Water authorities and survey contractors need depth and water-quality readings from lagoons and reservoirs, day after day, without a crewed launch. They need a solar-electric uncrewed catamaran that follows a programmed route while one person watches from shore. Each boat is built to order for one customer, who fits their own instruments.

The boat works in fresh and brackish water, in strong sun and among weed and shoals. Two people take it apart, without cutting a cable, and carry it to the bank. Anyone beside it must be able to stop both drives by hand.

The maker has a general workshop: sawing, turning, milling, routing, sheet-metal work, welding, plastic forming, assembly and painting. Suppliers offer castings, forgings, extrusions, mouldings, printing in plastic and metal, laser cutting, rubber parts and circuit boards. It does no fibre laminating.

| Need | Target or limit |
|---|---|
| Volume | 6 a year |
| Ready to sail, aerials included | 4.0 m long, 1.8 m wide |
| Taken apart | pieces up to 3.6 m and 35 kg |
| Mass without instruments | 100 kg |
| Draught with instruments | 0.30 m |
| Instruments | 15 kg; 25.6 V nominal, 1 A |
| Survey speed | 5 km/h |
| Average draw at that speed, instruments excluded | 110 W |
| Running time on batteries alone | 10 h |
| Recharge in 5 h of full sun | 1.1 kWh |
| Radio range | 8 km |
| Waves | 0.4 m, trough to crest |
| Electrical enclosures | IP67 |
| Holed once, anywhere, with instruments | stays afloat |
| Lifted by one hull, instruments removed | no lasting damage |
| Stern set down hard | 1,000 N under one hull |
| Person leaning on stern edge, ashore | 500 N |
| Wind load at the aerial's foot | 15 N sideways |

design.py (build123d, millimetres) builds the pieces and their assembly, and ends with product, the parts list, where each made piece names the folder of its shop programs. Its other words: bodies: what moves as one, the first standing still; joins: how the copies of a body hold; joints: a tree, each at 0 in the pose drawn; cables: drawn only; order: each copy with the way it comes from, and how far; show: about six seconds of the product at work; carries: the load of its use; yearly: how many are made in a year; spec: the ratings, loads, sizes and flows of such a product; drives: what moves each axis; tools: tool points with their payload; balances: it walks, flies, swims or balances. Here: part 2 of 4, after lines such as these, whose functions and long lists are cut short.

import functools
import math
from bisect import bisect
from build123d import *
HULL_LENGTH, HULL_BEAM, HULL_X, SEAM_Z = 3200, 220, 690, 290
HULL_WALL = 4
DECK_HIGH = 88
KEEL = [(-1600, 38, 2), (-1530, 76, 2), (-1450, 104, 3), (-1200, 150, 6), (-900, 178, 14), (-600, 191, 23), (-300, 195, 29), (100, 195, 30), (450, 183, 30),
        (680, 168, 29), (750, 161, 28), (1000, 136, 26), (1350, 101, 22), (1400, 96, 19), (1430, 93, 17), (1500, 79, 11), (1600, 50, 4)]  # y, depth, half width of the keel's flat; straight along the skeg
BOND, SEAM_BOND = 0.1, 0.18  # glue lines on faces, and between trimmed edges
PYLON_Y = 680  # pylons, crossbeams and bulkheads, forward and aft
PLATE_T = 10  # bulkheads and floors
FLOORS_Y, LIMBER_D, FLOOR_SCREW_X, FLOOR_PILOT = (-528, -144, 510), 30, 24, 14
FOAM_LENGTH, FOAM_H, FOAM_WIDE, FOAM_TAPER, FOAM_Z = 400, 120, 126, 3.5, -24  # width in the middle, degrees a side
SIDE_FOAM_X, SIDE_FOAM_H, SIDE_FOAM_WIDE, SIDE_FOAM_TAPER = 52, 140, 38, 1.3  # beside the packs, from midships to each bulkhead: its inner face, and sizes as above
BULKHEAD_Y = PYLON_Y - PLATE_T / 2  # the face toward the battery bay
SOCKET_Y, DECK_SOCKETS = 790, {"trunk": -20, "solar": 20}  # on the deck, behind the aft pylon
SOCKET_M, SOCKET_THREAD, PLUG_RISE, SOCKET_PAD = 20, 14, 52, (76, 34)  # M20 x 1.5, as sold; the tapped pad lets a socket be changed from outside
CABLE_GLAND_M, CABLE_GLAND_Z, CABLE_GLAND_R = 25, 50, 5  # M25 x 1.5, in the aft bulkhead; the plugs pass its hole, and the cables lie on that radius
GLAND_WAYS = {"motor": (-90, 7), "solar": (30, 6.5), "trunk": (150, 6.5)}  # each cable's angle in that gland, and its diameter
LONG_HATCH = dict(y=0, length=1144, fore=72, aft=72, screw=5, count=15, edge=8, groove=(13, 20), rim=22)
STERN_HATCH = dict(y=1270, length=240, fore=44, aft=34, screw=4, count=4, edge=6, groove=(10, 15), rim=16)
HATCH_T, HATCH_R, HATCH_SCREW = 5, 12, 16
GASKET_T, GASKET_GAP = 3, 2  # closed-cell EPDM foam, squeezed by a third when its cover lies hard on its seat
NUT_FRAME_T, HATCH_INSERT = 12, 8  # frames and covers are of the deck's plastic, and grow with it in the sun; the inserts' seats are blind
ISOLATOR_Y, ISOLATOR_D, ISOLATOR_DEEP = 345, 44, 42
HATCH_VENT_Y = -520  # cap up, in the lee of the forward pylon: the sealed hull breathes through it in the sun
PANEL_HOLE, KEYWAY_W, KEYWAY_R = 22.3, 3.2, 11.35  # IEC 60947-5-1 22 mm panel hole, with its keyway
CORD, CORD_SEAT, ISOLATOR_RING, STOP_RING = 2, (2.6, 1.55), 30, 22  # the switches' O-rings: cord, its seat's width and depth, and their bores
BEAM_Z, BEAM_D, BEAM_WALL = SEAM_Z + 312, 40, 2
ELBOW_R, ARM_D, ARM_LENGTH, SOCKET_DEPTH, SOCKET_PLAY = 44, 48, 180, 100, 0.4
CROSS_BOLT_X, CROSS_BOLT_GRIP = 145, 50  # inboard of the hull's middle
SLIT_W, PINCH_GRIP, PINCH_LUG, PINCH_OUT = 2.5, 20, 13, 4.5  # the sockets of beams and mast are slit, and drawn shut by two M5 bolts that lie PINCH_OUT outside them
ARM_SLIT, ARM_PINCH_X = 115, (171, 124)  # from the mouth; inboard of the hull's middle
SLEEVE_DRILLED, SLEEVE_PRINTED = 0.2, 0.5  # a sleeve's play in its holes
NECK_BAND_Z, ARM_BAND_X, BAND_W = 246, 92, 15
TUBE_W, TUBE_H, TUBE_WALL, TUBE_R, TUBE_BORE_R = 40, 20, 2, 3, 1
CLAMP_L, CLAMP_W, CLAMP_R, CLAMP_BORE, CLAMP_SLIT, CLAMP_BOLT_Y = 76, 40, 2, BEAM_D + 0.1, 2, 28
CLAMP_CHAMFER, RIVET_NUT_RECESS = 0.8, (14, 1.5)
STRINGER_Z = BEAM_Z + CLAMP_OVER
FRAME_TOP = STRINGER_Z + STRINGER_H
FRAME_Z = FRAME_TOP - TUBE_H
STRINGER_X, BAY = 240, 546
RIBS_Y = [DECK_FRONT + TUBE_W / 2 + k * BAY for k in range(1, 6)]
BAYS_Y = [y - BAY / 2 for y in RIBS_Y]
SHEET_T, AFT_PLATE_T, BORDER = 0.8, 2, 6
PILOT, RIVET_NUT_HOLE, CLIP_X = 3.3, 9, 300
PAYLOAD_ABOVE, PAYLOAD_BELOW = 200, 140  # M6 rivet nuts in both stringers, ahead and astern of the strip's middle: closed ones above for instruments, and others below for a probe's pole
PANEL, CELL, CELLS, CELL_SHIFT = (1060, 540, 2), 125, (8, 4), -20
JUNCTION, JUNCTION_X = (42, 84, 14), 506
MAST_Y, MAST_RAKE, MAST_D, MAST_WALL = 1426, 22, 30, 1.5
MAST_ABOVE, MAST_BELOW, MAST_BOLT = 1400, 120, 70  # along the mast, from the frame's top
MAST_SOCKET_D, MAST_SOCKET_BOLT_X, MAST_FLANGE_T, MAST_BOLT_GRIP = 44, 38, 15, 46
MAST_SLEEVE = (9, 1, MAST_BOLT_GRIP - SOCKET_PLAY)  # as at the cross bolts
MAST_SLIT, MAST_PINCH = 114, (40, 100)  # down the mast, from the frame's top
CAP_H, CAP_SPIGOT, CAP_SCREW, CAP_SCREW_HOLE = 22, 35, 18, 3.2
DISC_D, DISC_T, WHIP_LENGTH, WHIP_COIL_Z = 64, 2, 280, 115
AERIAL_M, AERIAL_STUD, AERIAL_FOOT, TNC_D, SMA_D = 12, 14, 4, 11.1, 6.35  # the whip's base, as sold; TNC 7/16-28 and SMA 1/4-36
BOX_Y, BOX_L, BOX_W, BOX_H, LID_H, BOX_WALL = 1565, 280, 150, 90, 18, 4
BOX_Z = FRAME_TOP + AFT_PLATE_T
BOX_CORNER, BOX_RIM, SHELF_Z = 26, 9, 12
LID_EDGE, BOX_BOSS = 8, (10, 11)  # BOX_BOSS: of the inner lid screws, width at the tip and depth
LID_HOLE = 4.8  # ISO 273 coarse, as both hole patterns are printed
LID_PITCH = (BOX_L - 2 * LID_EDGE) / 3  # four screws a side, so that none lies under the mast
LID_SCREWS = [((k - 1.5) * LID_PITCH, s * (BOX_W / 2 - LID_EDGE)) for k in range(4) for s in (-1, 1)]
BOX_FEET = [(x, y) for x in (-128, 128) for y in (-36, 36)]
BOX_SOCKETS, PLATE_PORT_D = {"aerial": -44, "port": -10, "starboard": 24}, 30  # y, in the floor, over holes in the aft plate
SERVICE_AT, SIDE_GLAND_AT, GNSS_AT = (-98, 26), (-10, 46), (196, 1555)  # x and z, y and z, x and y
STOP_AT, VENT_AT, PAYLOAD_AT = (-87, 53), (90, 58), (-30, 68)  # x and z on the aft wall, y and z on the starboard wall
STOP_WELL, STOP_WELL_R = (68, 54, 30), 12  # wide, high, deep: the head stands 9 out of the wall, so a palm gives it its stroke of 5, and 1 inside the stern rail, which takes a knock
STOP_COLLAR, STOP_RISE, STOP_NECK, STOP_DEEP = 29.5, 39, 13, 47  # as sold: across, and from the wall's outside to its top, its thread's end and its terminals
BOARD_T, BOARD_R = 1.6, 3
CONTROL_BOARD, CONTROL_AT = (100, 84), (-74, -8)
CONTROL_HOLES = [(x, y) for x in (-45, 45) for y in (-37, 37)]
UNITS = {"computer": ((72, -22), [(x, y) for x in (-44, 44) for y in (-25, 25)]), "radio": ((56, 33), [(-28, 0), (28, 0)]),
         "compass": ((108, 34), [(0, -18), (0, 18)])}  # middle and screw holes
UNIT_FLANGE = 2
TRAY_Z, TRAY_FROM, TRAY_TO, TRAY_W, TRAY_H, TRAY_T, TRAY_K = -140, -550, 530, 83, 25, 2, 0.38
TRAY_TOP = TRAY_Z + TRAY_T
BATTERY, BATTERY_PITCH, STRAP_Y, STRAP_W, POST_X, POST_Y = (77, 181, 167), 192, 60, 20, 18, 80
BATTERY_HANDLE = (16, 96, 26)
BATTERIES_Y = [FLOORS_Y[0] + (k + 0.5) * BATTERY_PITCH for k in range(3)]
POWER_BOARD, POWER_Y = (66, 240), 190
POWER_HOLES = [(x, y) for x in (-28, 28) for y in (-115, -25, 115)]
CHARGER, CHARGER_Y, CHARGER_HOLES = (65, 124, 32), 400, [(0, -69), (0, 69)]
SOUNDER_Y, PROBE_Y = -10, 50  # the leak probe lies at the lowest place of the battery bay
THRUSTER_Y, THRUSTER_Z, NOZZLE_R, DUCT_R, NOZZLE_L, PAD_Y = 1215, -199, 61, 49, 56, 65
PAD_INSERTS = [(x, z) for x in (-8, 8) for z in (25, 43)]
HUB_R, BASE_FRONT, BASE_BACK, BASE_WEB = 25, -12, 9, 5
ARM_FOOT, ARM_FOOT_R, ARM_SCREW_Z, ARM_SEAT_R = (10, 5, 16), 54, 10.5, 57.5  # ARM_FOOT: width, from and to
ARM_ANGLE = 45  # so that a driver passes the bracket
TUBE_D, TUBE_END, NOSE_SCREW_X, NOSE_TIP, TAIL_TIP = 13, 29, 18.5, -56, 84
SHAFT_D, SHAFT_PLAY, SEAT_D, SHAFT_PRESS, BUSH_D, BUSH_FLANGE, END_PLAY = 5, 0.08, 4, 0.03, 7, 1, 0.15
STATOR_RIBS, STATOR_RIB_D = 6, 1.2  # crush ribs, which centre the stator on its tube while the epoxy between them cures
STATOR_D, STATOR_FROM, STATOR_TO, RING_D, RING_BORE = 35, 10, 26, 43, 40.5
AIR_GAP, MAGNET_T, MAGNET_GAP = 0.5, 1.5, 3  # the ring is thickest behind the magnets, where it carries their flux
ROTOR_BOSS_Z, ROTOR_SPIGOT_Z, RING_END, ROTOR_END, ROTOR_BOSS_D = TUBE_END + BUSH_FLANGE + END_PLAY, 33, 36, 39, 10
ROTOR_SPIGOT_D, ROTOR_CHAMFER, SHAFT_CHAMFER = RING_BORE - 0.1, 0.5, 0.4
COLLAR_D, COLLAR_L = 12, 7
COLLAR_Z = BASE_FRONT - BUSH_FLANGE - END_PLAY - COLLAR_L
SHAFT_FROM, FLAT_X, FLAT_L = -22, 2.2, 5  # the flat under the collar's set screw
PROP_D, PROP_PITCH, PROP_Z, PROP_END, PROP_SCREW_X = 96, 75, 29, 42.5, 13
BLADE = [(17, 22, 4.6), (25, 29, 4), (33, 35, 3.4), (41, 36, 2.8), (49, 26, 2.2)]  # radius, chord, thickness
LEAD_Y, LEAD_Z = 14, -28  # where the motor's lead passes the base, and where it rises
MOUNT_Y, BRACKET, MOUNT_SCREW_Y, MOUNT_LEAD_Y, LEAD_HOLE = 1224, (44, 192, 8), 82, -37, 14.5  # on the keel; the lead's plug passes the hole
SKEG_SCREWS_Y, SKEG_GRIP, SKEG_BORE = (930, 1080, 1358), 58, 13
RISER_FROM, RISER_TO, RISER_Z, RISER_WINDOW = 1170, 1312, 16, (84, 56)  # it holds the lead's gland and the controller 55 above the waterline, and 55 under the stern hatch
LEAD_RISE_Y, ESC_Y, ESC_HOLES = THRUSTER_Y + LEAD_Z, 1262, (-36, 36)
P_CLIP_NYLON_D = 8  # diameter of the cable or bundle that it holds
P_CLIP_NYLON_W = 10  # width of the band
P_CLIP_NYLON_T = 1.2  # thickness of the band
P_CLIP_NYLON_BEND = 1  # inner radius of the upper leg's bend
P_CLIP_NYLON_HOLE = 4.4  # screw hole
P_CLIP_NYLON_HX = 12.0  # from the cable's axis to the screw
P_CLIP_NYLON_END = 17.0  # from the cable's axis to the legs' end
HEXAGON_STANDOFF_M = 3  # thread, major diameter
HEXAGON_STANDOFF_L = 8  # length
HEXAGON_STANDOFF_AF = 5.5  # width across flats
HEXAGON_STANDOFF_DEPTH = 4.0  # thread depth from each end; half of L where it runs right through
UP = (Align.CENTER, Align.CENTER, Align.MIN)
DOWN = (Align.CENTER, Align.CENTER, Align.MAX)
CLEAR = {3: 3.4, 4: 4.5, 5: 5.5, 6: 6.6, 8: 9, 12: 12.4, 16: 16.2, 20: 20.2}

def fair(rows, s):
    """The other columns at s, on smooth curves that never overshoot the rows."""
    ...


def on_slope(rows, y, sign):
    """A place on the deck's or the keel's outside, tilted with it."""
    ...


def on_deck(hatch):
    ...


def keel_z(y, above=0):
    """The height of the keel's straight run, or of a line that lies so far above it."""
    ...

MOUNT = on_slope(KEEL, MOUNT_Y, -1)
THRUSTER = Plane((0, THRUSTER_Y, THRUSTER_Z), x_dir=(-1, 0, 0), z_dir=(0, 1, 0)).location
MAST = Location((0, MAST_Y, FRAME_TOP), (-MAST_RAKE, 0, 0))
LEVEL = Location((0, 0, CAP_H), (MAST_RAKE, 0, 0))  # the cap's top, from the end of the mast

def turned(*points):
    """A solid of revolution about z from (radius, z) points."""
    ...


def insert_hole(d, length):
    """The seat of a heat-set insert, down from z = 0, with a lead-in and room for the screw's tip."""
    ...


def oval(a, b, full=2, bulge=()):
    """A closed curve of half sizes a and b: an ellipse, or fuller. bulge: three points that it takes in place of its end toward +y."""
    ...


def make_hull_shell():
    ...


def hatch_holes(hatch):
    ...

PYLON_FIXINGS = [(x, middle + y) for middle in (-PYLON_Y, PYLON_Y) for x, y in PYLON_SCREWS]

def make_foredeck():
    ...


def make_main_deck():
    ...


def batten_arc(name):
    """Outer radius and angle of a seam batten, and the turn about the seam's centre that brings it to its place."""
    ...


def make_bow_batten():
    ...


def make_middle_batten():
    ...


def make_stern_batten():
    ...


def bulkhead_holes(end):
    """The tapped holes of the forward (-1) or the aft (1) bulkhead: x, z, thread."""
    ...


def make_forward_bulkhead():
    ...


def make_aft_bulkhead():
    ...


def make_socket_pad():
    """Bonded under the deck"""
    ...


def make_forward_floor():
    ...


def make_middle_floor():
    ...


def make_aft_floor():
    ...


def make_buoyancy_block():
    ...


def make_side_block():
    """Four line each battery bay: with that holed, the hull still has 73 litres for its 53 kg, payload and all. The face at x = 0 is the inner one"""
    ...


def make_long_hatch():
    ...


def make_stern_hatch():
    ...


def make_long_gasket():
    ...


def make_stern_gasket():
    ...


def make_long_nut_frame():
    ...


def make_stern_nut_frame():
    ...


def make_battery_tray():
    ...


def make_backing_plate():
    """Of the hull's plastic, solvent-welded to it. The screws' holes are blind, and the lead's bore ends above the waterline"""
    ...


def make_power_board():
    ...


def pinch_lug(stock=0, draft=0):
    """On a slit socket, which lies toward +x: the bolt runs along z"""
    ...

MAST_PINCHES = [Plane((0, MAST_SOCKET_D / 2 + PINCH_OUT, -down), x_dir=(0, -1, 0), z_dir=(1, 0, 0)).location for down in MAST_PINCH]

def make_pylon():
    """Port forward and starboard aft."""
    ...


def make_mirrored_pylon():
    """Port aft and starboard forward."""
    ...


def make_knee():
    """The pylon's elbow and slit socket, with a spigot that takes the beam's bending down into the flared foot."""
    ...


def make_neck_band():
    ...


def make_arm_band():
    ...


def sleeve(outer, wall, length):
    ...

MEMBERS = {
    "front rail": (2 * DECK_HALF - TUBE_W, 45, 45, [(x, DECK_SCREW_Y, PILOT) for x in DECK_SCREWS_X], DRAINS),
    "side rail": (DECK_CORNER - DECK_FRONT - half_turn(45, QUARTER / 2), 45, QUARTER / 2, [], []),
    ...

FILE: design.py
def make_solar_cells():
    """32 cells with cropped corners, tabbed into one string."""
    with BuildSketch() as cell:
        Rectangle(CELL - 3, CELL - 3)
        chamfer(cell.vertices(), 12)
    with BuildPart() as cells:
        with BuildSketch():
            with GridLocations(CELL, CELL, *CELLS):
                add(cell.sketch)
            with GridLocations(CELL, CELL, CELLS[0] - 1, CELLS[1]):
                Rectangle(8, 4)
            with Locations(*[(s * CELL * (CELLS[0] - 1) / 2, k * CELL) for s, k in ((-1, -1), (1, 0), (-1, 1))]):
                Rectangle(4, 8)
        extrude(amount=0.6)
    return cells.part


def make_junction_box():
    with BuildPart() as box:
        with BuildSketch():
            RectangleRounded(*JUNCTION[:2], 6)
        extrude(amount=JUNCTION[2])
        chamfer(box.edges().group_by(Axis.Z)[-1], 3)
    return box.part


# ======== Mast

def make_mast():
    with BuildPart() as mast:
        with BuildSketch(Plane.XY.offset(-MAST_BELOW)):
            Circle(MAST_D / 2)
            Circle(MAST_D / 2 - MAST_WALL, mode=Mode.SUBTRACT)
        extrude(amount=MAST_BELOW + MAST_ABOVE)
        with Locations((0, 0, -MAST_BOLT)):
            Cylinder((MAST_SLEEVE[0] + SLEEVE_DRILLED) / 2, 2 * MAST_D, rotation=(0, 90, 0), mode=Mode.SUBTRACT)
        with Locations((0, 0, MAST_ABOVE - CAP_SCREW)):
            Cylinder(CAP_SCREW_HOLE / 2, MAST_D, rotation=(90, 0, 0), align=UP, mode=Mode.SUBTRACT)
    return mast.part


def make_mast_sleeve():
    return sleeve(*MAST_SLEEVE)


def make_mast_socket():
    """Under the deck, against the last rib. z = 0 is the frame's top, where the mast's axis meets it"""
    rib, raked, bore = RIBS_Y[-1] - MAST_Y, Rot(-MAST_RAKE, 0, 0), (MAST_D + SOCKET_PLAY) / 2
    with BuildPart() as socket:
        with Locations(raked * Pos(0, 0, -MAST_BELOW - 5)):
            Cylinder(MAST_SOCKET_D / 2, MAST_BELOW + 20, align=UP)
        with Locations(raked * Location((0, 0, -MAST_BOLT), (0, 90, 0))):
            Cylinder(8, MAST_BOLT_GRIP)
        with Locations(*[raked * place for place in MAST_PINCHES]):
            add(pinch_lug())
        with BuildSketch(Plane.XY.offset(-TUBE_H - MAST_FLANGE_T)):
            with Locations((0, rib + 10)):
                RectangleRounded(2 * MAST_SOCKET_BOLT_X + 28, TUBE_W + 20, 8)
        extrude(amount=MAST_FLANGE_T + TUBE_H - 1)
        with BuildSketch(Plane.YZ):  # a web under the flange
            Polygon((rib - TUBE_W / 2, -TUBE_H - 1), (rib - TUBE_W / 2, -105), (rib + 5, -105), (rib + 30, -TUBE_H - 1), align=None)
        extrude(amount=4, both=True)
        with Locations((0, rib + TUBE_W / 2 + 0.2, -TUBE_H)):
            Box(200, 100, 50, align=(Align.CENTER, Align.MAX, Align.MIN), mode=Mode.SUBTRACT)
        split(bisect_by=Plane.XY.offset(-1), keep=Keep.BOTTOM)
        with Locations(raked):
            add(turned((0, -MAST_BELOW - 9), (9, -MAST_BELOW - 9), (9, -MAST_BELOW), (bore, -MAST_BELOW), (bore, 20), (0, 20)), mode=Mode.SUBTRACT)
        with Locations(raked * Location((0, 0, -MAST_BOLT), (0, 90, 0))):
            Cylinder((MAST_SLEEVE[0] + SLEEVE_PRINTED) / 2, 2 * MAST_SOCKET_D, mode=Mode.SUBTRACT)
        with Locations(raked):
            Box(SLIT_W, MAST_SOCKET_D, 2 * MAST_SLIT, align=(Align.CENTER, Align.MIN, Align.CENTER), mode=Mode.SUBTRACT)
        with Locations(*[raked * place for place in MAST_PINCHES]):
            Cylinder(CLEAR[5] / 2, 2 * PINCH_GRIP, mode=Mode.SUBTRACT)
        with Locations(*[(s * MAST_SOCKET_BOLT_X, rib, -TUBE_H) for s in (-1, 1)]):
            CounterBoreHole(CLEAR[6] / 2, RIVET_NUT_RECESS[0] / 2, RIVET_NUT_RECESS[1], MAST_FLANGE_T)
    return socket.part


def make_mast_cap():
    r = MAST_D / 2 - MAST_WALL - 0.25
    with BuildPart() as cap:
        add(turned((0, -CAP_SPIGOT), (r - 0.8, -CAP_SPIGOT), (r, 0.8 - CAP_SPIGOT), (r, 0), (MAST_D / 2, 0), (MAST_D / 2, 2 * CAP_H), (0, 2 * CAP_H)))
        split(bisect_by=Plane(LEVEL), keep=Keep.BOTTOM)
        with Locations((0, 3, CAP_H - 13)):
            Cylinder(8, 2 * CAP_SPIGOT, align=DOWN, mode=Mode.SUBTRACT)  # the way of the aerial's cable and plug, clear of the screw
        with Locations(LEVEL):
            add(insert_hole(AERIAL_M, AERIAL_STUD), mode=Mode.SUBTRACT)
        with Locations((0, 0, -CAP_SCREW)):
            Cylinder(1.15, MAST_D, rotation=(90, 0, 0), align=UP, mode=Mode.SUBTRACT)
    return cap.part


def make_ground_disc():
    with BuildPart() as disc:
        with BuildSketch():
            Circle(DISC_D / 2)
            Circle(CLEAR[AERIAL_M] / 2, mode=Mode.SUBTRACT)
        extrude(amount=DISC_T)
    return disc.part


def make_aerial_base():
    """A TNC socket on a hollow stud, with its coaxial cable. Its foot joins the screen to the disc; the insulated centre pin feeds the whip."""
    r, top = AERIAL_M / 2, AERIAL_FOOT + 10
    with BuildPart() as base:
        add(turned((2.8, 0), (2.8, -AERIAL_STUD), (r - 0.8, -AERIAL_STUD), (r, 0.8 - AERIAL_STUD), (r, 0), (r, AERIAL_FOOT), (TNC_D / 2, AERIAL_FOOT),
                   (TNC_D / 2, top - 0.5), (TNC_D / 2 - 0.5, top), (0, top), (0, 0)))
        add(hexagon(17, AERIAL_FOOT, 8))
    return base.part


def make_whip():
    """A TNC plug, a moulded foot that insulates the rod from it, and the rod with its coil. z = 0 is the disc's top."""
    start, seat, rod, coil = AERIAL_FOOT + 1, AERIAL_FOOT + 10, 1.3, WHIP_COIL_Z
    return turned((0, seat), (TNC_D / 2, seat), (TNC_D / 2, start), (7.5, start), (7.5, 18), (5, 20), (3, 44), (rod, 48), (rod, coil - 10), (3, coil - 7), (3, coil + 7), (rod, coil + 10),
                  (rod, WHIP_LENGTH - 6), (2.5, WHIP_LENGTH - 5), (2.5, WHIP_LENGTH), (0, WHIP_LENGTH))


# ======== Electronics box

def box_room(inset):
    """The box's plan inside the lid screws, drawn in by inset."""
    tip, deep = BOX_BOSS
    with BuildSketch() as room:
        Rectangle(BOX_L, BOX_W)
        chamfer(room.vertices(), BOX_CORNER)
        with PolarLocations(0, 2):
            with Locations((-LID_PITCH / 2, -BOX_W / 2), (LID_PITCH / 2, -BOX_W / 2)):
                Trapezoid(tip + 2 * deep, deep, 45, align=(Align.CENTER, Align.MIN), mode=Mode.SUBTRACT)
        offset(amount=-inset, kind=Kind.INTERSECTION)
    return room.sketch


def on_wall(wall, along, z):
    """A place on the outside of a box wall, z pointing out."""
    return {"front": Location((along, -BOX_W / 2, z), (90, 0, 0)), "aft": Location((along, BOX_W / 2, z), (-90, 0, 0)),
            "port": Location((BOX_L / 2, along, z), (0, 90, 0)), "starboard": Location((-BOX_L / 2, along, z), (0, -90, 0))}[wall]


SERVICE, PAYLOAD, VENT, SIDE_GLAND = on_wall("front", *SERVICE_AT), on_wall("starboard", *PAYLOAD_AT), on_wall("aft", *VENT_AT), on_wall("port", *SIDE_GLAND_AT)
STOP = on_wall("aft", *STOP_AT) * Pos(0, 0, -STOP_WELL[2])
FLOOR_SOCKETS = {name: Location((0, y, 0), (180, 0, 0)) for name, y in BOX_SOCKETS.items()}
CONTROL_POSTS = [(CONTROL_AT[0] + x, CONTROL_AT[1] + y) for x, y in CONTROL_HOLES]
UNIT_POSTS = [(at[0] + x, at[1] + y) for at, holes in UNITS.values() for x, y in holes]


def make_box():
    with BuildPart() as box:
        with BuildSketch():
            RectangleRounded(BOX_L, BOX_W, 6)
        extrude(amount=BOX_H)
        with BuildSketch(Plane.XY.offset(BOX_WALL)):
            add(box_room(BOX_WALL))
        extrude(amount=BOX_H - BOX_WALL - 6, mode=Mode.SUBTRACT)
        for inset, depth in ((BOX_RIM, 7), (2, GASKET_GAP)):  # the mouth, and the gasket's rebate
            with BuildSketch(Plane.XY.offset(BOX_H)):
                add(box_room(inset))
            extrude(amount=-depth, mode=Mode.SUBTRACT)
        for wall, mode in ((BOX_WALL, Mode.ADD), (0, Mode.SUBTRACT)):  # the stop button's well
            with BuildSketch(Plane(STOP).offset(-wall)):
                RectangleRounded(STOP_WELL[0] + 2 * wall, STOP_WELL[1] + 2 * wall, STOP_WELL_R + wall)
            extrude(amount=STOP_WELL[2] + wall, mode=mode)
        with Locations(*CONTROL_POSTS, *UNIT_POSTS):
            Cylinder(4, SHELF_Z, align=UP)
        with Locations(*BOX_FEET):
            Cylinder(6, SHELF_Z - 1, align=UP)
        with Locations(*[(x, y, SHELF_Z) for x, y in CONTROL_POSTS + UNIT_POSTS]):
            add(insert_hole(3, 6), mode=Mode.SUBTRACT)
        with Locations(*[(x, y, BOX_H) for x, y in LID_SCREWS], *[Location((x, y, 0), (180, 0, 0)) for x, y in BOX_FEET]):
            add(insert_hole(4, 8), mode=Mode.SUBTRACT)
        floor_holes = zip(FLOOR_SOCKETS.values(), (CLEAR[6], CLEAR[SOCKET_M], CLEAR[SOCKET_M]))
        for place, d in [*floor_holes, *[(place, CLEAR[16]) for place in (SIDE_GLAND, SERVICE, PAYLOAD, VENT)], (STOP, PANEL_HOLE)]:
            with Locations(place):
                Cylinder(d / 2, 2 * BOX_WALL + 1, mode=Mode.SUBTRACT)
        with Locations(STOP):
            Cylinder(STOP_RING / 2 + CORD_SEAT[0], 2 * CORD_SEAT[1], mode=Mode.SUBTRACT)
    return box.part


def make_box_lid():
    with BuildPart() as lid:
        with BuildSketch():
            RectangleRounded(BOX_L, BOX_W, 6)
        extrude(amount=LID_H)
        fillet(lid.edges().group_by(Axis.Z)[-1], 2)
        with BuildSketch():
            add(box_room(BOX_RIM))
        extrude(amount=LID_H - BOX_WALL, mode=Mode.SUBTRACT)
        with Locations(*[(x, y, LID_H) for x, y in LID_SCREWS]):
            CounterBoreHole(LID_HOLE / 2, 4.2, LID_H - 8)
    return lid.part


def make_box_gasket():
    with BuildPart() as gasket:
        with BuildSketch():
            add(box_room(2.5))
            add(box_room(BOX_RIM - 1), mode=Mode.SUBTRACT)
        extrude(amount=GASKET_T)
    return gasket.part


# ======== Thruster

def make_stator_base():
    width, start, end = ARM_FOOT
    with BuildPart() as base:
        add(turned((0, BASE_FRONT), (HUB_R, BASE_FRONT), (HUB_R, BASE_BACK), (HUB_R - 4, BASE_BACK), (HUB_R - 4, BASE_FRONT + BASE_WEB), (8.5, BASE_FRONT + BASE_WEB),
                   (8.5, STATOR_FROM), (TUBE_D / 2 - 0.15, STATOR_FROM), (TUBE_D / 2 - 0.15, TUBE_END - 0.5), (TUBE_D / 2 - 0.6, TUBE_END), (0, TUBE_END)))
        with PolarLocations((TUBE_D - STATOR_RIB_D) / 2, STATOR_RIBS):
            add(turned((0, STATOR_FROM), (STATOR_RIB_D / 2, STATOR_FROM), (STATOR_RIB_D / 2, STATOR_TO), (0.2, STATOR_TO + 2), (0, STATOR_TO + 2)))
        arm = Solid.make_loft([Location((r, 0, z), (0, 90, 0)) * oval(chord / 2, thick / 2) for r, z, chord, thick in ((HUB_R - 2, -2, 18, 6), (DUCT_R - 0.5, ARM_SCREW_Z, 10, 6))])
        with PolarLocations(0, 4, ARM_ANGLE):
            add(arm)
        with PolarLocations(DUCT_R - 1, 4, ARM_ANGLE):
            with Locations((0, 0, start)):
                Box(ARM_FOOT_R - DUCT_R + 1, width, end - start, align=(Align.MIN, Align.CENTER, Align.MIN))
        with Locations((-NOSE_SCREW_X, 0, BASE_FRONT), (NOSE_SCREW_X, 0, BASE_FRONT)):
            Cylinder(4, 11, align=UP)
        with Locations(*[Location((s * NOSE_SCREW_X, 0, BASE_FRONT), (180, 0, 0)) for s in (-1, 1)]):
            add(insert_hole(3, 6), mode=Mode.SUBTRACT)
        with PolarLocations(ARM_FOOT_R, 4, ARM_ANGLE):
            with Locations(Location((0, 0, ARM_SCREW_Z), (0, 90, 0))):
                Cylinder(1.15, 7, align=DOWN, mode=Mode.SUBTRACT)
        with Locations((0, LEAD_Y, BASE_FRONT), (0, -LEAD_Y, BASE_FRONT)):
            Cylinder(4, 2 * BASE_WEB + 2, mode=Mode.SUBTRACT)  # the lead above, water below
        Cylinder(BUSH_D / 2, 4 * TUBE_END, mode=Mode.SUBTRACT)
    return base.part


def make_nose_cone():
    with BuildPart() as cone:
        with BuildSketch(Plane.XZ):
            with BuildLine():
                Polyline((0, NOSE_TIP), (0, -34), (10, -34), (12, -30), (12, BASE_FRONT), (HUB_R, BASE_FRONT))
                Bezier((HUB_R, BASE_FRONT), (HUB_R, -36), (10, NOSE_TIP), (0, NOSE_TIP))
            make_face()
        revolve(axis=Axis.Z)
        with Locations((0, 8, BASE_FRONT)):
            Box(8, HUB_R, BASE_FRONT - LEAD_Z + 6, align=(Align.CENTER, Align.MIN, Align.MAX), mode=Mode.SUBTRACT)  # the lead's notch
        with Locations(*[Location((s * NOSE_SCREW_X, 0, NOSE_TIP), (180, 0, 0)) for s in (-1, 1)]):
            CounterBoreHole(CLEAR[3] / 2, 3.1, BASE_FRONT - NOSE_TIP - 6, -NOSE_TIP)
    return cone.part


def make_nozzle():
    """The duct, with its mounting pad, and the tail cone on four vanes."""
    width, _, end = ARM_FOOT
    with BuildPart() as nozzle:
        with BuildSketch(Plane.XZ):
            with BuildLine():
                Bezier((DUCT_R, 18), (DUCT_R, 8), (52, 0), (57, 0))
                RadiusArc((57, 0), (NOZZLE_R, 4), -4)
                Line((NOZZLE_R, 4), (NOZZLE_R, 18))
                Bezier((NOZZLE_R, 18), (NOZZLE_R, 32), (57, 46), (54, NOZZLE_L))
                Line((54, NOZZLE_L), (51, NOZZLE_L))
                Bezier((51, NOZZLE_L), (DUCT_R, 52), (DUCT_R, 44))
                Line((DUCT_R, 44), (DUCT_R, 18))
            make_face()
            with BuildLine():
                Polyline((0, TAIL_TIP), (0, 68), (12, 62), (21, 54), (21, PROP_END + 1.5), (HUB_R, PROP_END + 1.5), (HUB_R, 52))
                Bezier((HUB_R, 52), (HUB_R, 68), (8, TAIL_TIP), (0, TAIL_TIP))
            make_face()
        revolve(axis=Axis.Z)
        with PolarLocations(HUB_R - 2, 4, ARM_ANGLE):
            with Locations(Location((0, 0, 49.5), (0, 90, 0))):
                add(Solid.extrude(Face(oval(5, 1.6)), (0, 0, DUCT_R - HUB_R + 4.5)))
        with BuildSketch(Plane.XZ.offset(-PAD_Y)):
            with Locations((0, 34)):
                RectangleRounded(28, 32, 6)
        extrude(amount=PAD_Y - DUCT_R - 3)
        with Locations(*[Location((x, PAD_Y, z), (-90, 0, 0)) for x, z in PAD_INSERTS]):
            add(insert_hole(3, 6), mode=Mode.SUBTRACT)
        with PolarLocations(ARM_FOOT_R + 0.15, 4, ARM_ANGLE):  # pockets for the arms' feet
            Box(10, width + 0.4, end, align=(Align.MAX, Align.CENTER, Align.MIN), mode=Mode.SUBTRACT)
        with PolarLocations(NOZZLE_R + 1, 4, ARM_ANGLE):
            with Locations(Location((0, 0, ARM_SCREW_Z), (0, 90, 0))):
                CounterBoreHole(1.6, 3.1, NOZZLE_R + 1 - ARM_SEAT_R, 10)
    return nozzle.part


def make_starboard_propeller():
    """Three right-handed blades on a cup that slides over the rotor."""
    pitch = lambda r: math.degrees(math.atan(PROP_PITCH / (2 * math.pi * r)))
    blade = Solid.make_loft([Location((r, 0, PROP_Z), (pitch(max(r, HUB_R)), 0, 0)) * Rot(0, 90, 0) * oval(thick / 2, chord / 2, 2.3) for r, chord, thick in BLADE])
    with BuildPart() as prop:
        with Locations((0, 0, STATOR_FROM)):
            Cylinder(HUB_R, PROP_END - STATOR_FROM, align=UP)
        with PolarLocations(0, 3):
            add(blade)
        Cylinder(PROP_D / 2, 2 * PROP_END, align=UP, mode=Mode.INTERSECT)
        r = RING_D / 2 + 0.2
        add(turned((0, STATOR_FROM), (r + 0.6, STATOR_FROM), (r, STATOR_FROM + 0.6), (r, ROTOR_END), (0, ROTOR_END)), mode=Mode.SUBTRACT)
        with Locations((-PROP_SCREW_X, 0, PROP_END), (PROP_SCREW_X, 0, PROP_END)):
            Hole(1.6, PROP_END - ROTOR_END)
    return prop.part


def make_port_propeller():
    with BuildPart() as prop:
        add(make_starboard_propeller())
        mirror(about=Plane.XZ, mode=Mode.REPLACE)
    return prop.part

def make_rotor_base():
    boss, spigot, rim, c = ROTOR_BOSS_D / 2, ROTOR_SPIGOT_D / 2, RING_D / 2, ROTOR_CHAMFER
    with BuildPart() as base:
        add(turned((0, ROTOR_BOSS_Z), (boss, ROTOR_BOSS_Z), (boss, ROTOR_SPIGOT_Z), (spigot - c, ROTOR_SPIGOT_Z), (spigot, ROTOR_SPIGOT_Z + c), (spigot, RING_END),
                   (rim, RING_END), (rim, ROTOR_END - c), (rim - c, ROTOR_END), (0, ROTOR_END)))
        with Locations((0, 0, ROTOR_END)):
            Hole(SEAT_D / 2)
            with Locations((-PROP_SCREW_X, 0), (PROP_SCREW_X, 0)):
                Hole(1.5)  # M3
    return base.part


def make_shaft():
    """A ground journal, and a knurled seat on which the rotor base is pressed home to the shoulder."""
    run, seat, c = (SHAFT_D - SHAFT_PLAY) / 2, (SEAT_D + SHAFT_PRESS) / 2, SHAFT_CHAMFER
    with BuildPart() as shaft:
        add(turned((0, SHAFT_FROM), (run - c, SHAFT_FROM), (run, SHAFT_FROM + c), (run, ROTOR_BOSS_Z), (seat, ROTOR_BOSS_Z), (seat, ROTOR_END - c), (seat - c, ROTOR_END), (0, ROTOR_END)))
        with Locations((FLAT_X, 0, COLLAR_Z + COLLAR_L / 2)):
            Box(1, SHAFT_D, FLAT_L, align=(Align.MIN, Align.CENTER, Align.CENTER), mode=Mode.SUBTRACT)
    return shaft.part


def make_collar():
    with BuildPart() as collar:
        Cylinder(COLLAR_D / 2, COLLAR_L, align=UP)
        chamfer(collar.edges().filter_by(GeomType.CIRCLE), SHAFT_CHAMFER)
        Cylinder(SHAFT_D / 2, 3 * COLLAR_L, mode=Mode.SUBTRACT)
        with Locations((0, 0, COLLAR_L / 2)):
            Cylinder(1.5, COLLAR_D, rotation=(0, 90, 0), align=UP, mode=Mode.SUBTRACT)  # M3
    return collar.part


PAD = MOUNT.inverse() * THRUSTER * Location((0, PAD_Y, 0), (-90, 0, 0))  # the nozzle's pad, from the keel: z up, y forward


def make_thruster_bracket():
    width, length, thick = BRACKET
    with BuildPart() as bracket:
        add(Solid.make_loft([Pos(0, 0, -thick * k) * oval(width / 2 - 4 * k, length / 2 - 3 * k, 2.6) for k in (0, 1)]))
        with BuildSketch(Plane(PAD)):
            with Locations((0, -34)):
                SlotOverall(58, 30, rotation=90)
        extrude(amount=30)
        split(bisect_by=Plane.XY, keep=Keep.BOTTOM)
        with Locations(*[PAD * Pos(x, -z, 30) for x, z in PAD_INSERTS]):
            CounterBoreHole(CLEAR[3] / 2, 3.1, 24, 31)
        with Locations(*[Location((0, s * MOUNT_SCREW_Y, -thick), (180, 0, 0)) for s in (-1, 1)]):
            CounterSinkHole(CLEAR[5] / 2, 5.6, thick, 90)
        with Locations((0, MOUNT_LEAD_Y)):
            Cylinder(LEAD_HOLE / 2, 3 * thick, mode=Mode.SUBTRACT)
    return bracket.part


def make_stator():
    """Nine laminated teeth."""
    with BuildPart() as stator:
        with BuildSketch(Plane.XY.offset(STATOR_FROM)):
            Circle(STATOR_D / 2)
            Circle(STATOR_D / 2 - 1.5, mode=Mode.SUBTRACT)
            with PolarLocations(STATOR_D / 2, 9, 110):
                Rectangle(6, 2, mode=Mode.SUBTRACT)
            with PolarLocations(12, 9, 90):
                Rectangle(9, 3)
            Circle(9)
            Circle(TUBE_D / 2, mode=Mode.SUBTRACT)
        extrude(amount=STATOR_TO - STATOR_FROM)
    return stator.part


def make_windings():
    """Nine potted coils, joined by their star ring."""
    stack = STATOR_TO - STATOR_FROM
    with BuildPart() as coils:
        with PolarLocations(12.5, 9, 90):
            with Locations((0, 0, STATOR_FROM + stack / 2)):
                Box(5.6, 6.4, stack + 5)
                Box(6, 3, stack, mode=Mode.SUBTRACT)
        add(turned((11, STATOR_FROM - 3), (15, STATOR_FROM - 3), (15, STATOR_FROM - 2), (11, STATOR_FROM - 2)))
    return coils.part


def make_rotor():
    """Twelve magnets in a steel ring, which is counterbored for the rotor base."""
    bore = STATOR_D / 2 + AIR_GAP
    with BuildPart() as rotor:
        with BuildSketch(Plane.XY.offset(STATOR_FROM)):
            Circle(RING_D / 2)
            Circle(bore, mode=Mode.SUBTRACT)
            with PolarLocations(bore + MAGNET_T, 12):
                Rectangle(2 * MAGNET_T, MAGNET_GAP, align=(Align.MAX, Align.CENTER), mode=Mode.SUBTRACT)
        extrude(amount=STATOR_TO - STATOR_FROM)
        add(turned((RING_BORE / 2, STATOR_TO), (RING_D / 2, STATOR_TO), (RING_D / 2, RING_END), (RING_BORE / 2, RING_END)))
    return rotor.part


def make_bush():
    r = BUSH_D / 2
    return turned((SHAFT_D / 2, -4), (r - 0.3, -4), (r, -3.5), (r, 0), (5.5, 0), (5.5, BUSH_FLANGE), (SHAFT_D / 2 + 0.3, BUSH_FLANGE), (SHAFT_D / 2, BUSH_FLANGE - 0.3))


# ======== Bought units

def make_battery():
    with BuildPart() as battery:
        Box(*BATTERY, align=UP)
        fillet(battery.edges().filter_by(Axis.Z), 4)
        with Locations((-POST_X, POST_Y, BATTERY[2]), (POST_X, POST_Y, BATTERY[2])):
            Cylinder(5, 6, align=UP)
        wide, long, high = BATTERY_HANDLE
        with BuildSketch(Plane.YZ):  # the lifting loop
            with Locations((0, BATTERY[2])):
                RectangleRounded(long, 2 * high, 14)
                RectangleRounded(long - 4, 2 * high - 4, 12, mode=Mode.SUBTRACT)
        extrude(amount=wide / 2, both=True)
    return battery.part


def make_strap():
    """Round battery and tray. z = 0 is the tray's underside."""
    tray, side, top = TRAY_W / 2, BATTERY[0] / 2, TRAY_T + BATTERY[2]
    with BuildPart() as strap:
        with BuildSketch(Plane.XZ):
            for t, mode in ((1.5, Mode.ADD), (0, Mode.SUBTRACT)):
                Polygon((-tray - t, -t), (tray + t, -t), (tray + t, TRAY_H), (side + t, top + t), (-side - t, top + t), (-tray - t, TRAY_H), align=None, mode=mode)
        extrude(amount=STRAP_W / 2, both=True)
    return strap.part


def cased_unit(plate, case, holes, hole=CLEAR[3], fins=0):
    """A sealed case on a flange."""
    with BuildPart() as unit:
        with BuildSketch():
            RectangleRounded(*plate, 3)
            with Locations(*holes):
                Circle(hole / 2, mode=Mode.SUBTRACT)
        extrude(amount=UNIT_FLANGE)
        with BuildSketch():
            RectangleRounded(*case[:2], 3)
        extrude(amount=case[2])
        if fins:
            with Locations((0, 0, case[2])):
                with GridLocations(6, 0, fins, 1):
                    Box(2, case[1] - 6, 6, align=UP)
    return unit.part


def make_charger():
    return cased_unit((CHARGER[0], CHARGER[1] + 26), CHARGER, CHARGER_HOLES, CLEAR[4], 4)


def make_motor_controller():
    return cased_unit((28, 80), (28, 62, 14), [(0, y) for y in ESC_HOLES])


def make_computer():
    return cased_unit((96, 60), (80, 60, 26), UNITS["computer"][1], fins=9)


def make_radio():
    return cased_unit((64, 40), (48, 40, 16), UNITS["radio"][1])


def make_compass():
    return cased_unit((24, 44), (24, 28, 14), UNITS["compass"][1])


def make_sounder():
    return turned((0, 0), (22, 0), (22, 16), (16, 24), (0, 24))


def make_leak_probe():
    with BuildPart() as probe:
        Box(16, 28, 8, align=UP)
        Box(8, 30, 4, mode=Mode.SUBTRACT)
    return probe.part


def make_satellite_antenna():
    return turned((0, -12), (2.4, -12), (3, -11.4), (3, 0), (19, 0), (19, 9), (16, 14), (9, 17), (0, 18))


def hexagon(across, height, bore):
    with BuildPart() as nut:
        Cylinder(0.58 * across, height, align=UP)
        chamfer(nut.edges().filter_by(GeomType.CIRCLE), 0.06 * across)
        with BuildSketch():
            RegularPolygon(across / 2, 6, major_radius=False)
            Circle(bore / 2, mode=Mode.SUBTRACT)
        extrude(amount=height, mode=Mode.INTERSECT)
    return nut.part


def make_gland():
    with BuildPart() as gland:
        add(turned((4.3, -11), (7.3, -11), (8, -10.3), (8, 0), (9.5, 0), (9.5, 1), (8, 1), (8, 15), (9, 15), (9, 19), (6, 23), (4.3, 23)))
        with Locations((0, 0, 1)):
            add(hexagon(19, 4.5, 12))
        with Locations((0, 0, 6.5)):
            add(hexagon(19, 9, 12))
    return gland.part


def make_cable_gland():
    """Its insert has a hole for each cable."""
    r = CABLE_GLAND_M / 2
    with BuildPart() as gland:
        add(turned((0, -11), (r - 0.7, -11), (r, -10.3), (r, 0), (14.5, 0), (14.5, 1), (r, 1), (r, 20), (14, 20), (14, 25), (10.5, 30), (0, 30)))
        with Locations((0, 0, 1)):
            add(hexagon(29, 6, 20))
        with Locations((0, 0, 9)):
            add(hexagon(29, 12, 20))
        for angle, d in GLAND_WAYS.values():
            with PolarLocations(CABLE_GLAND_R, 1, angle):
                Hole(d / 2 + 0.1)
    return gland.part


def make_drain_plug():
    with BuildPart() as plug:
        add(turned((0, -11), (7.3, -11), (8, -10.3), (8, 0), (11, 0), (11, 4), (0, 4)))
        with BuildSketch(Plane.XY.offset(4)):
            SlotOverall(22, 5)
        extrude(amount=14)
    return plug.part


def make_bulkhead_probe():
    """Its electrodes stand out on the far side of the bulkhead."""
    with BuildPart() as probe:
        add(turned((0, -11), (7.3, -11), (8, -10.3), (8, 0), (9.5, 0), (9.5, 1), (6, 1), (6, 14), (3, 18), (0, 18)))
        with Locations((0, 0, 1)):
            add(hexagon(19, 6, 8))
        with Locations((-4, 0, -11), (4, 0, -11)):
            Cylinder(1, 8, align=DOWN)
    return probe.part


def make_gland_nut():
    return hexagon(22, 5, 16)


def make_service_socket():
    return turned((0, -13), (7.3, -13), (8, -12.3), (8, 0), (11, 0), (11, 4), (8, 4), (8, 6), (10, 6), (10, 16), (8, 18), (0, 18))  # M12, under its cap


def sealed_socket():
    r = SOCKET_M / 2
    return turned((0, -SOCKET_THREAD), (r - 0.7, -SOCKET_THREAD), (r, 0.7 - SOCKET_THREAD), (r, 0), (13.5, 0), (13.5, 3), (9, 3), (9, 12.4), (8.4, 13), (0, 13))


def sealed_plug():
    """Coupling ring, body and cable nut. z = 0 is its socket's seat."""
    return turned((0, 13), (9, 13), (9, 4), (11.5, 4), (11.5, 19), (9.5, 20), (9.5, 38), (8, 39), (8, PLUG_RISE - 3), (5.5, PLUG_RISE), (0, PLUG_RISE))


def make_aerial_socket():
    """SMA, from inside the box: z = 0 is the floor's outside."""
    r = SMA_D / 2
    return turned((0, -BOX_WALL - 9), (2.5, -BOX_WALL - 9), (2.5, -BOX_WALL - 3), (5.5, -BOX_WALL - 3), (5.5, -BOX_WALL), (r, -BOX_WALL), (r, 7.6), (r - 0.4, 8), (0, 8))


def make_aerial_plug():
    with BuildPart() as plug:
        with Locations((0, 0, 3)):
            add(hexagon(8, 8, SMA_D))
        add(turned((0, 8), (3.4, 8), (3.4, 22), (0, 22)))
    return plug.part


def make_vent():
    return turned((3, -11), (7.3, -11), (8, -10.3), (8, 0), (10.5, 0), (10.5, 6), (8, 8), (0, 8), (0, 4), (3, 4))


def make_stop_switch():
    r = STOP_COLLAR / 2
    return turned((0, -STOP_NECK), (10.3, -STOP_NECK), (11, 0.7 - STOP_NECK), (11, 0), (r, 0), (r, 10), (r - 1, 11), (0, 11))


def make_stop_head():
    return turned((0, 11), (9, 11), (9, 20), (13.5, 20), (15, 21.5), (15, 30), (13.5, 34.5), (10, 38), (5.5, STOP_RISE), (0, STOP_RISE))


def make_stop_contacts():
    """Two blocks on a coupling, which clips to the switch from behind the wall."""
    with BuildPart() as contacts:
        with BuildSketch(Plane.XY.offset(-STOP_NECK)):
            RectangleRounded(STOP_COLLAR, STOP_COLLAR, 2)
        extrude(amount=-6)
        with Locations((-5, 0, -STOP_DEEP), (5, 0, -STOP_DEEP)):
            Box(9.7, 38, STOP_DEEP - STOP_NECK - 6, align=UP)
    return contacts.part


def make_isolator():
    r, seat, (wide, deep) = ISOLATOR_D / 2, ISOLATOR_RING / 2, CORD_SEAT
    with BuildPart() as switch:
        add(turned((0, -ISOLATOR_DEEP), (10.5, -ISOLATOR_DEEP), (10.5, -18), (11, -17), (11, 0), (seat, 0), (seat, deep), (seat + wide, deep), (seat + wide, 0), (r, 0), (r, 5), (19, 9), (0, 9)))
        with Locations((0, KEYWAY_R)):
            Cylinder(1.4, 4, align=DOWN)  # its key
        with BuildSketch(Plane.XY.offset(9)):
            SlotOverall(36, 9)
        extrude(amount=7)
    return switch.part


def make_switch_nut():
    return hexagon(27, 6, 22)


def make_p_clip_nylon_band():
    r, b = P_CLIP_NYLON_D / 2 + P_CLIP_NYLON_T / 2, P_CLIP_NYLON_BEND + P_CLIP_NYLON_T / 2  # to the middle of the band: the loop, the upper leg's bend
    zl, zu = r + P_CLIP_NYLON_T / 2, 1.5 * P_CLIP_NYLON_T + 0.2
    fall = math.asin((zl - zu - b) / (r + b))
    xb = (r + b) * math.cos(fall)
    deg = math.degrees(fall)
    with BuildPart() as band:
        with BuildLine(Plane.XZ) as path:
            Line((P_CLIP_NYLON_END, P_CLIP_NYLON_T / 2), (0, P_CLIP_NYLON_T / 2))
            CenterArc((0, zl), r, -90, -270 - deg)
            CenterArc((xb, zu + b), b, 180 - deg, 90 + deg)
            Line((xb, zu), (P_CLIP_NYLON_END, zu))
        with BuildSketch(Plane(origin=(P_CLIP_NYLON_END, 0, P_CLIP_NYLON_T / 2), x_dir=(0, 1, 0), z_dir=(-1, 0, 0))):
            Rectangle(P_CLIP_NYLON_W, P_CLIP_NYLON_T)
        sweep(path=path.line)
        with Locations((P_CLIP_NYLON_HX, 0)):
            Cylinder(P_CLIP_NYLON_HOLE / 2, 10, mode=Mode.SUBTRACT)
        fillet(band.edges().filter_by(Axis.Z).group_by(Axis.X)[-1], 0.4 * P_CLIP_NYLON_W)  # the legs' rounded ends
    return band.part


# ======== Standard fasteners

def screw(head, d, length, key=0):
    """head: its outline from the shank outward and up to the axis."""
    with BuildPart() as part:
        add(turned((0, -length), (0.39 * d, -length), (d / 2, 0.12 * d - length), *head))
        if key:
            with BuildSketch(Plane.XY.offset(head[-1][1])):
                RegularPolygon(key / 2, 6, major_radius=False)
            extrude(amount=-0.35 * d, mode=Mode.SUBTRACT)
    return part.part


def button_screw(d, length):
    return screw([(d / 2, 0), (0.95 * d, 0), (0.95 * d, 0.08 * d), (0.85 * d, 0.25 * d), (0.65 * d, 0.44 * d), (0.4 * d, 0.55 * d), (0, 0.55 * d)], d, length, 0.6 * d)


def cap_screw(d, length):
    r = {3: 2.75, 4: 3.5, 5: 4.25, 6: 5, 8: 6.5}[d]
    return screw([(d / 2, 0), (r, 0), (r, 0.9 * d), (r - 0.1 * d, d), (0, d)], d, length, 0.8 * d)


def countersunk_screw(d, length):
    return screw([(d / 2, -0.62 * d), (1.12 * d, 0), (0, 0)], d, length, 0.6 * d)


def tapping_screw(d, length):
    with BuildPart() as part:
        add(turned((0, -length), (0.1 * d, -length), (d / 2, 0.8 * d - length), (d / 2, 0), (0.95 * d, 0), (0.95 * d, 0.48 * d), (0.62 * d, 0.83 * d), (0, 0.83 * d)))
        with Locations(Pos(0, 0, 0.83 * d), Location((0, 0, 0.83 * d), (0, 0, 90))):
            Box(d, 0.2 * d, 0.7 * d, mode=Mode.SUBTRACT)
    return part.part


def ring(bore, outer, start, end):
    return turned((bore / 2, start), (outer / 2, start), (outer / 2, end), (bore / 2, end))


def o_ring(bore):
    with BuildPart() as seal:
        Torus((bore + CORD) / 2, CORD / 2)
    return seal.part


def lock_nut(d):
    across, high, whole = {5: (8, 4.7, 6.2), 6: (10, 5.2, 7), 8: (13, 6.8, 9.2)}[d]
    with BuildPart() as nut:
        add(hexagon(across, high, d))
        add(turned((d / 2, high - 1), (0.47 * across, high - 1), (0.47 * across, high), (0.4 * across, whole), (d / 2, whole)))
    return nut.part


def make_rivet_nut():
    """Drawn as sold, without the bulge that setting gives it"""
    return turned((3, -14), (4.05, -14), (4.45, -13.6), (4.45, 0), (6.5, 0), (6.5, 1.5), (3.6, 1.5), (3.6, -7.5), (3, -7.5))


def make_closed_rivet_nut():
    """It faces the sky, and lets no water into the stringer. Drawn as sold"""
    return turned((0, -23), (4.05, -23), (4.45, -22.6), (4.45, 0), (6.5, 0), (6.5, 1.5), (3.6, 1.5), (3.6, -7.5), (3, -7.5), (3, -20), (0, -20))


def make_hexagon_standoff_standoff():
    up = (Align.CENTER, Align.CENTER, Align.MIN)
    with BuildPart() as standoff:
        Cylinder(0.59 * HEXAGON_STANDOFF_AF, HEXAGON_STANDOFF_L, align=up)
        chamfer(standoff.edges().filter_by(GeomType.CIRCLE), 0.08 * HEXAGON_STANDOFF_AF)  # turned ends, which cut the hexagon's corners
        with BuildSketch():
            RegularPolygon(HEXAGON_STANDOFF_AF / 2, 6, major_radius=False, rotation=30)
        extrude(amount=HEXAGON_STANDOFF_L, mode=Mode.INTERSECT)
        with Locations((0, 0, 0), (0, 0, HEXAGON_STANDOFF_L - HEXAGON_STANDOFF_DEPTH)):
            Cylinder(HEXAGON_STANDOFF_M / 2, HEXAGON_STANDOFF_DEPTH, align=up, mode=Mode.SUBTRACT)  # threads, at their major diameter
    return standoff.part


# ======== Places

FLIP = Rot(180, 0, 0)
HULLS = [Pos(HULL_X, 0, SEAM_Z), Pos(-HULL_X, 0, SEAM_Z)]  # port, starboard
THRUSTERS = [hull * THRUSTER for hull in HULLS]
BOX = Pos(0, BOX_Y, BOX_Z)
MASTHEAD = MAST * Pos(0, 0, MAST_ABOVE)
PANELS = [Location((0, y, FRAME_TOP + SHEET_T), (0, 0, turn)) for y, turn in zip(BAYS_Y[:2] + BAYS_Y[3:], (0, 0, 180, 180))]  # junction boxes to port forward, to starboard aft
CLAMPS = [Pos(x, y, BEAM_Z) for y in (-PYLON_Y, PYLON_Y) for x in (STRINGER_X, -STRINGER_X)]
CLAMP_BOLTS = [clamp * Pos(0, s * CLAMP_BOLT_Y) * FLIP for clamp in CLAMPS for s in (-1, 1)]
SOCKET_BOLTS = [Pos(s * MAST_SOCKET_BOLT_X, RIBS_Y[-1], FRAME_Z) * FLIP for s in (-1, 1)]
CROSS_BOLTS = [Location((s * (HULL_X - CROSS_BOLT_X), y, BEAM_Z), (90, 0, 0)) for y in (-PYLON_Y, PYLON_Y) for s in (1, -1)]
MAST_CROSS_BOLT = MAST * Location((0, 0, -MAST_BOLT), (0, 90, 0))
CLIPS = [Location((s * CLIP_X, RIBS_Y[k], FRAME_Z), (0, 0, 90 - 90 * s)) * FLIP for s, k in ((1, 1), (1, 2), (1, 3), (1, 4), (-1, 3), (-1, 4))]
PINCH_BOLTS = [Location((s * (HULL_X - x), y, BEAM_Z - ARM_D / 2 - PINCH_OUT), (-90, 0, 0)) for y in (-PYLON_Y, PYLON_Y) for s in (1, -1) for x in ARM_PINCH_X] + [MAST * place for place in MAST_PINCHES]
PAYLOAD_NUTS = [Pos(x, BAYS_Y[2] + s * PAYLOAD_ABOVE, FRAME_TOP) for s in (-1, 1) for x in (STRINGER_X, -STRINGER_X)]
POLE_NUTS = [Pos(x, BAYS_Y[2] + s * PAYLOAD_BELOW, STRINGER_Z) * FLIP for s in (-1, 1) for x in (STRINGER_X, -STRINGER_X)]
SKEG_SCREWS = [Location((0, y, keel_z(y) - SKEG_GRIP), (180, 0, 0)) for y in SKEG_SCREWS_Y]
PROBE = on_slope(KEEL, PROBE_Y, -1) * Pos(0, 0, HULL_WALL + BOND)
SIDE_FOAM_Z = DECK_HIGH - HULL_WALL - BOND - NUT_FRAME_T - SIDE_FOAM_H / 2  # up against the long hatch's nut frame
SIDE_BLOCKS = [Pos(0, 0, SIDE_FOAM_Z) * Rot(0, over, turn) * Pos(SIDE_FOAM_X, BULKHEAD_Y / 2) for turn in (180, 0) for over in (0, 180)]
KEEL_INSIDE = HULL_WALL + BOND - fair(KEEL, 0)[0]
ARM_SCREWS = [Rot(0, 0, ARM_ANGLE + 90 * k) * Location((ARM_SEAT_R, 0, ARM_SCREW_Z), (0, 90, 0)) for k in range(4)]
CAP_SCREW_AT = MASTHEAD * Location((0, -MAST_D / 2, -CAP_SCREW), (90, 0, 0))
WASHER_T, PINCH_WASHER_T = 1.6, 1


def in_hulls(*places):
    return [hull * place for hull in HULLS for place in places]


def in_thrusters(*places):
    return [thruster * place for thruster in THRUSTERS for place in places]


def across(y):
    """A flat plate stood up across the hull."""
    return Location((0, y + PLATE_T / 2, 0), (90, 0, 0))


def on_bulkhead(end, name):
    """A fitting's seat, z pointing into the battery bay."""
    x, z, _ = bulkhead_holes(end)[name]
    return Location((x, end * BULKHEAD_Y, z), (90 * end, 0, 0))


def on_bulkheads(name):
    return in_hulls(on_bulkhead(-1, name), on_bulkhead(1, name))


def along(start, end, name):
    """A frame member whose outer edge runs from start to end; turned over where the deck lies to its right."""
    length, first = MEMBERS[name][:2]
    turn = math.degrees(math.atan2(end[1] - start[1], end[0] - start[0]))
    return (Location((*start, FRAME_Z + TUBE_H / 2), (0, 0, turn)) * Rot(180 * (start[0] < 0 and end[0] < 0), 0, 0)
            * Pos((length + TUBE_W * math.tan(math.radians(first))) / 2, TUBE_W / 2))


def under_hatch(hatch, z):
    return in_hulls(on_deck(hatch) * Pos(0, 0, z))


def hatch_screws(hatch, z=HATCH_T):
    return in_hulls(*[on_deck(hatch) * Pos(x, y, z) for x, y in hatch_holes(hatch)])


def put(piece, places):
    return [place * piece for place in places]


if __name__ == "__main__":
    middle = FRAME_Z + TUBE_H / 2
    tapping_9, tapping_13, tapping_small = tapping_screw(4.2, 9.5), tapping_screw(4.2, 13), tapping_screw(2.9, 9.5)
    insert_3, insert_4 = ring(3, 4, -6, 0), ring(4, 5, -8, 0)
    washer_6, board_top = ring(6.4, 12, 0, WASHER_T), TRAY_TOP + HEXAGON_STANDOFF_L + BOARD_T
    box_trunks = [BOX * FLOOR_SOCKETS[side] for side in ("port", "starboard")]
    trunk_sockets, solar_sockets = (in_hulls(Pos(x, SOCKET_Y, DECK_HIGH)) for x in DECK_SOCKETS.values())
    hatch_vents, isolators = (in_hulls(Pos(0, y, DECK_HIGH + HATCH_T)) for y in (HATCH_VENT_Y, ISOLATOR_Y))
    behind, beneath = Pos(0, 0, -BOX_WALL) * FLIP, Pos(0, 0, -HATCH_T) * FLIP
    assembly = Compound(children=[
        *put(make_hull_shell(), HULLS),  # Hull shell
        *put(make_foredeck(), HULLS),  # Foredeck
        *put(make_main_deck(), HULLS),  # Main deck
        *put(make_bow_batten(), in_hulls(*[side * batten_arc("bow")[2] for side in (Pos(), Rot(0, 180, 0))])),  # Bow batten
        *put(make_middle_batten(), in_hulls(*[side * batten_arc("middle")[2] for side in (Pos(), Rot(0, 180, 0))])),  # Middle batten
        *put(make_stern_batten(), in_hulls(*[side * batten_arc("stern")[2] for side in (Pos(), Rot(0, 180, 0))])),  # Stern batten
        *put(make_forward_bulkhead(), in_hulls(across(-PYLON_Y))),  # Forward bulkhead
        *put(make_aft_bulkhead(), in_hulls(across(PYLON_Y))),  # Aft bulkhead
        *put(make_cable_gland(), in_hulls(on_bulkhead(1, "gland"))),  # Cable gland
        *put(make_drain_plug(), on_bulkheads("drain")),  # Drain plug
        *put(make_bulkhead_probe(), on_bulkheads("probe")),  # Bulkhead probe
        *put(make_forward_floor(), in_hulls(across(FLOORS_Y[0]))),  # Forward floor
        *put(make_middle_floor(), in_hulls(across(FLOORS_Y[1]))),  # Middle floor
        *put(make_aft_floor(), in_hulls(across(FLOORS_Y[2]))),  # Aft floor
        *put(make_buoyancy_block(), in_hulls(*[Rot(0, 0, turn) * Pos(0, PYLON_Y + (PLATE_T + FOAM_LENGTH) / 2, FOAM_Z) for turn in (180, 0)])),  # Buoyancy block
        *put(make_side_block(), in_hulls(*SIDE_BLOCKS)),  # Side block
        *put(make_long_nut_frame(), under_hatch(LONG_HATCH, -HULL_WALL - BOND - NUT_FRAME_T)),  # Long nut frame
        *put(ring(5, 6, -HATCH_INSERT, 0), hatch_screws(LONG_HATCH, -HULL_WALL - BOND)),  # Long hatch insert
        *put(make_long_gasket(), under_hatch(LONG_HATCH, (GASKET_GAP - GASKET_T) / 2)),  # Long gasket
        *put(make_long_hatch(), under_hatch(LONG_HATCH, 0)),  # Long hatch
        *put(button_screw(5, HATCH_SCREW), hatch_screws(LONG_HATCH)),  # Long hatch screw
        *put(make_stern_nut_frame(), under_hatch(STERN_HATCH, -HULL_WALL - BOND - NUT_FRAME_T)),  # Stern nut frame
        *put(insert_4, hatch_screws(STERN_HATCH, -HULL_WALL - BOND)),  # Stern hatch insert
        *put(make_stern_gasket(), under_hatch(STERN_HATCH, (GASKET_GAP - GASKET_T) / 2)),  # Stern gasket
        *put(make_stern_hatch(), under_hatch(STERN_HATCH, 0)),  # Stern hatch
        *put(button_screw(4, HATCH_SCREW), hatch_screws(STERN_HATCH)),  # Stern hatch screw
        *put(o_ring(ISOLATOR_RING), [place * Pos(0, 0, CORD_SEAT[1] / 2) for place in isolators]),  # Isolator seal
        *put(make_isolator(), isolators),  # Isolator
        *put(make_switch_nut(), [place * beneath for place in isolators] + [BOX * STOP * behind]),  # Switch nut
        *put(make_pylon(), [HULLS[0] * Pos(0, -PYLON_Y), HULLS[1] * Pos(0, PYLON_Y) * Rot(0, 0, 180)]),  # Pylon
        *put(make_mirrored_pylon(), [HULLS[0] * Pos(0, PYLON_Y), HULLS[1] * Pos(0, -PYLON_Y) * Rot(0, 0, 180)]),  # Mirrored pylon
        *put(tapping_screw(4.8, 19), in_hulls(*[Pos(x, y, DECK_HIGH - HULL_WALL) * FLIP for x, y in PYLON_FIXINGS])),  # Pylon screw
        *put(make_knee(), [hull * Location((0, y, 0), (0, 0, turn)) for hull, turn in zip(HULLS, (0, 180)) for y in (-PYLON_Y, PYLON_Y)]),  # Knee
        *put(make_neck_band(), in_hulls(Pos(0, PYLON_Y, NECK_BAND_Z))),  # Neck band
        *put(make_arm_band(), [Location((s * (HULL_X - ARM_BAND_X), PYLON_Y, BEAM_Z), (0, 90, 0)) for s in (1, -1)]),  # Arm band
        *put(make_gland(), in_hulls(Pos(0, LEAD_RISE_Y, RISER_Z)) + [BOX * SIDE_GLAND]),  # Gland
        *put(make_gland_nut(), [place * behind for place in [BOX * SIDE_GLAND, BOX * SERVICE, BOX * PAYLOAD, BOX * VENT]] + [place * beneath for place in hatch_vents]),  # Gland nut
        *put(make_socket_pad(), in_hulls(Pos(0, SOCKET_Y, DECK_HIGH - HULL_WALL - BOND - PLATE_T))),  # Socket pad
        *put(sealed_socket(), trunk_sockets + box_trunks),  # Trunk socket
        *put(sealed_plug(), trunk_sockets + box_trunks),  # Trunk plug
        *put(hexagon(26, 6, SOCKET_M), [place * behind for place in box_trunks]),  # Socket nut
        *put(sealed_socket(), solar_sockets),  # Solar socket
        *put(sealed_plug(), solar_sockets),  # Solar plug
        *put(make_vent(), [BOX * VENT] + hatch_vents + on_bulkheads("vent")),  # Vent
        *put(make_battery_tray(), in_hulls(Pos(0, 0, TRAY_Z))),  # Battery tray
        *put(tapping_13, in_hulls(*[Pos(s * FLOOR_SCREW_X, y, TRAY_TOP) for y in FLOORS_Y for s in (-1, 1)])),  # Tray screw
        *put(make_battery(), in_hulls(*[Pos(0, y, TRAY_TOP) for y in BATTERIES_Y])),  # Battery
        *put(make_strap(), in_hulls(*[Pos(0, y + s * STRAP_Y, TRAY_Z) for y in BATTERIES_Y for s in (-1, 1)])),  # Battery strap
        *put(make_hexagon_standoff_standoff(), in_hulls(*[Pos(x, POWER_Y + y, TRAY_TOP) for x, y in POWER_HOLES])),  # Standoff
        *put(button_screw(3, 5), in_hulls(*[Pos(x, POWER_Y + y, TRAY_Z) * FLIP for x, y in POWER_HOLES], *[Pos(x, POWER_Y + y, board_top) for x, y in POWER_HOLES])),  # Standoff screw
        *put(make_power_board(), in_hulls(Pos(0, POWER_Y, TRAY_TOP + HEXAGON_STANDOFF_L))),  # Power board
        *put(make_charger(), in_hulls(Pos(0, CHARGER_Y, TRAY_TOP))),  # Charger
        *put(tapping_9, in_hulls(*[Pos(x, CHARGER_Y + y, TRAY_TOP + UNIT_FLANGE) for x, y in CHARGER_HOLES])),  # Charger screw
        *put(make_leak_probe(), in_hulls(PROBE)),  # Leak probe
        HULLS[0] * Pos(0, SOUNDER_Y, KEEL_INSIDE) * make_sounder(),  # Sounder-1

        *put(make_backing_plate(), HULLS),  # Backing plate
        *put(make_motor_controller(), in_hulls(Pos(0, ESC_Y, RISER_Z))),  # Motor controller
        *put(button_screw(3, 10), in_hulls(*[Pos(0, ESC_Y + y, RISER_Z + UNIT_FLANGE) for y in ESC_HOLES])),  # Controller screw
        *put(make_thruster_bracket(), in_hulls(MOUNT)),  # Thruster bracket
        *put(countersunk_screw(5, 30), in_hulls(*[MOUNT * Pos(0, s * MOUNT_SCREW_Y, -BRACKET[2]) * FLIP for s in (-1, 1)])),  # Keel screw
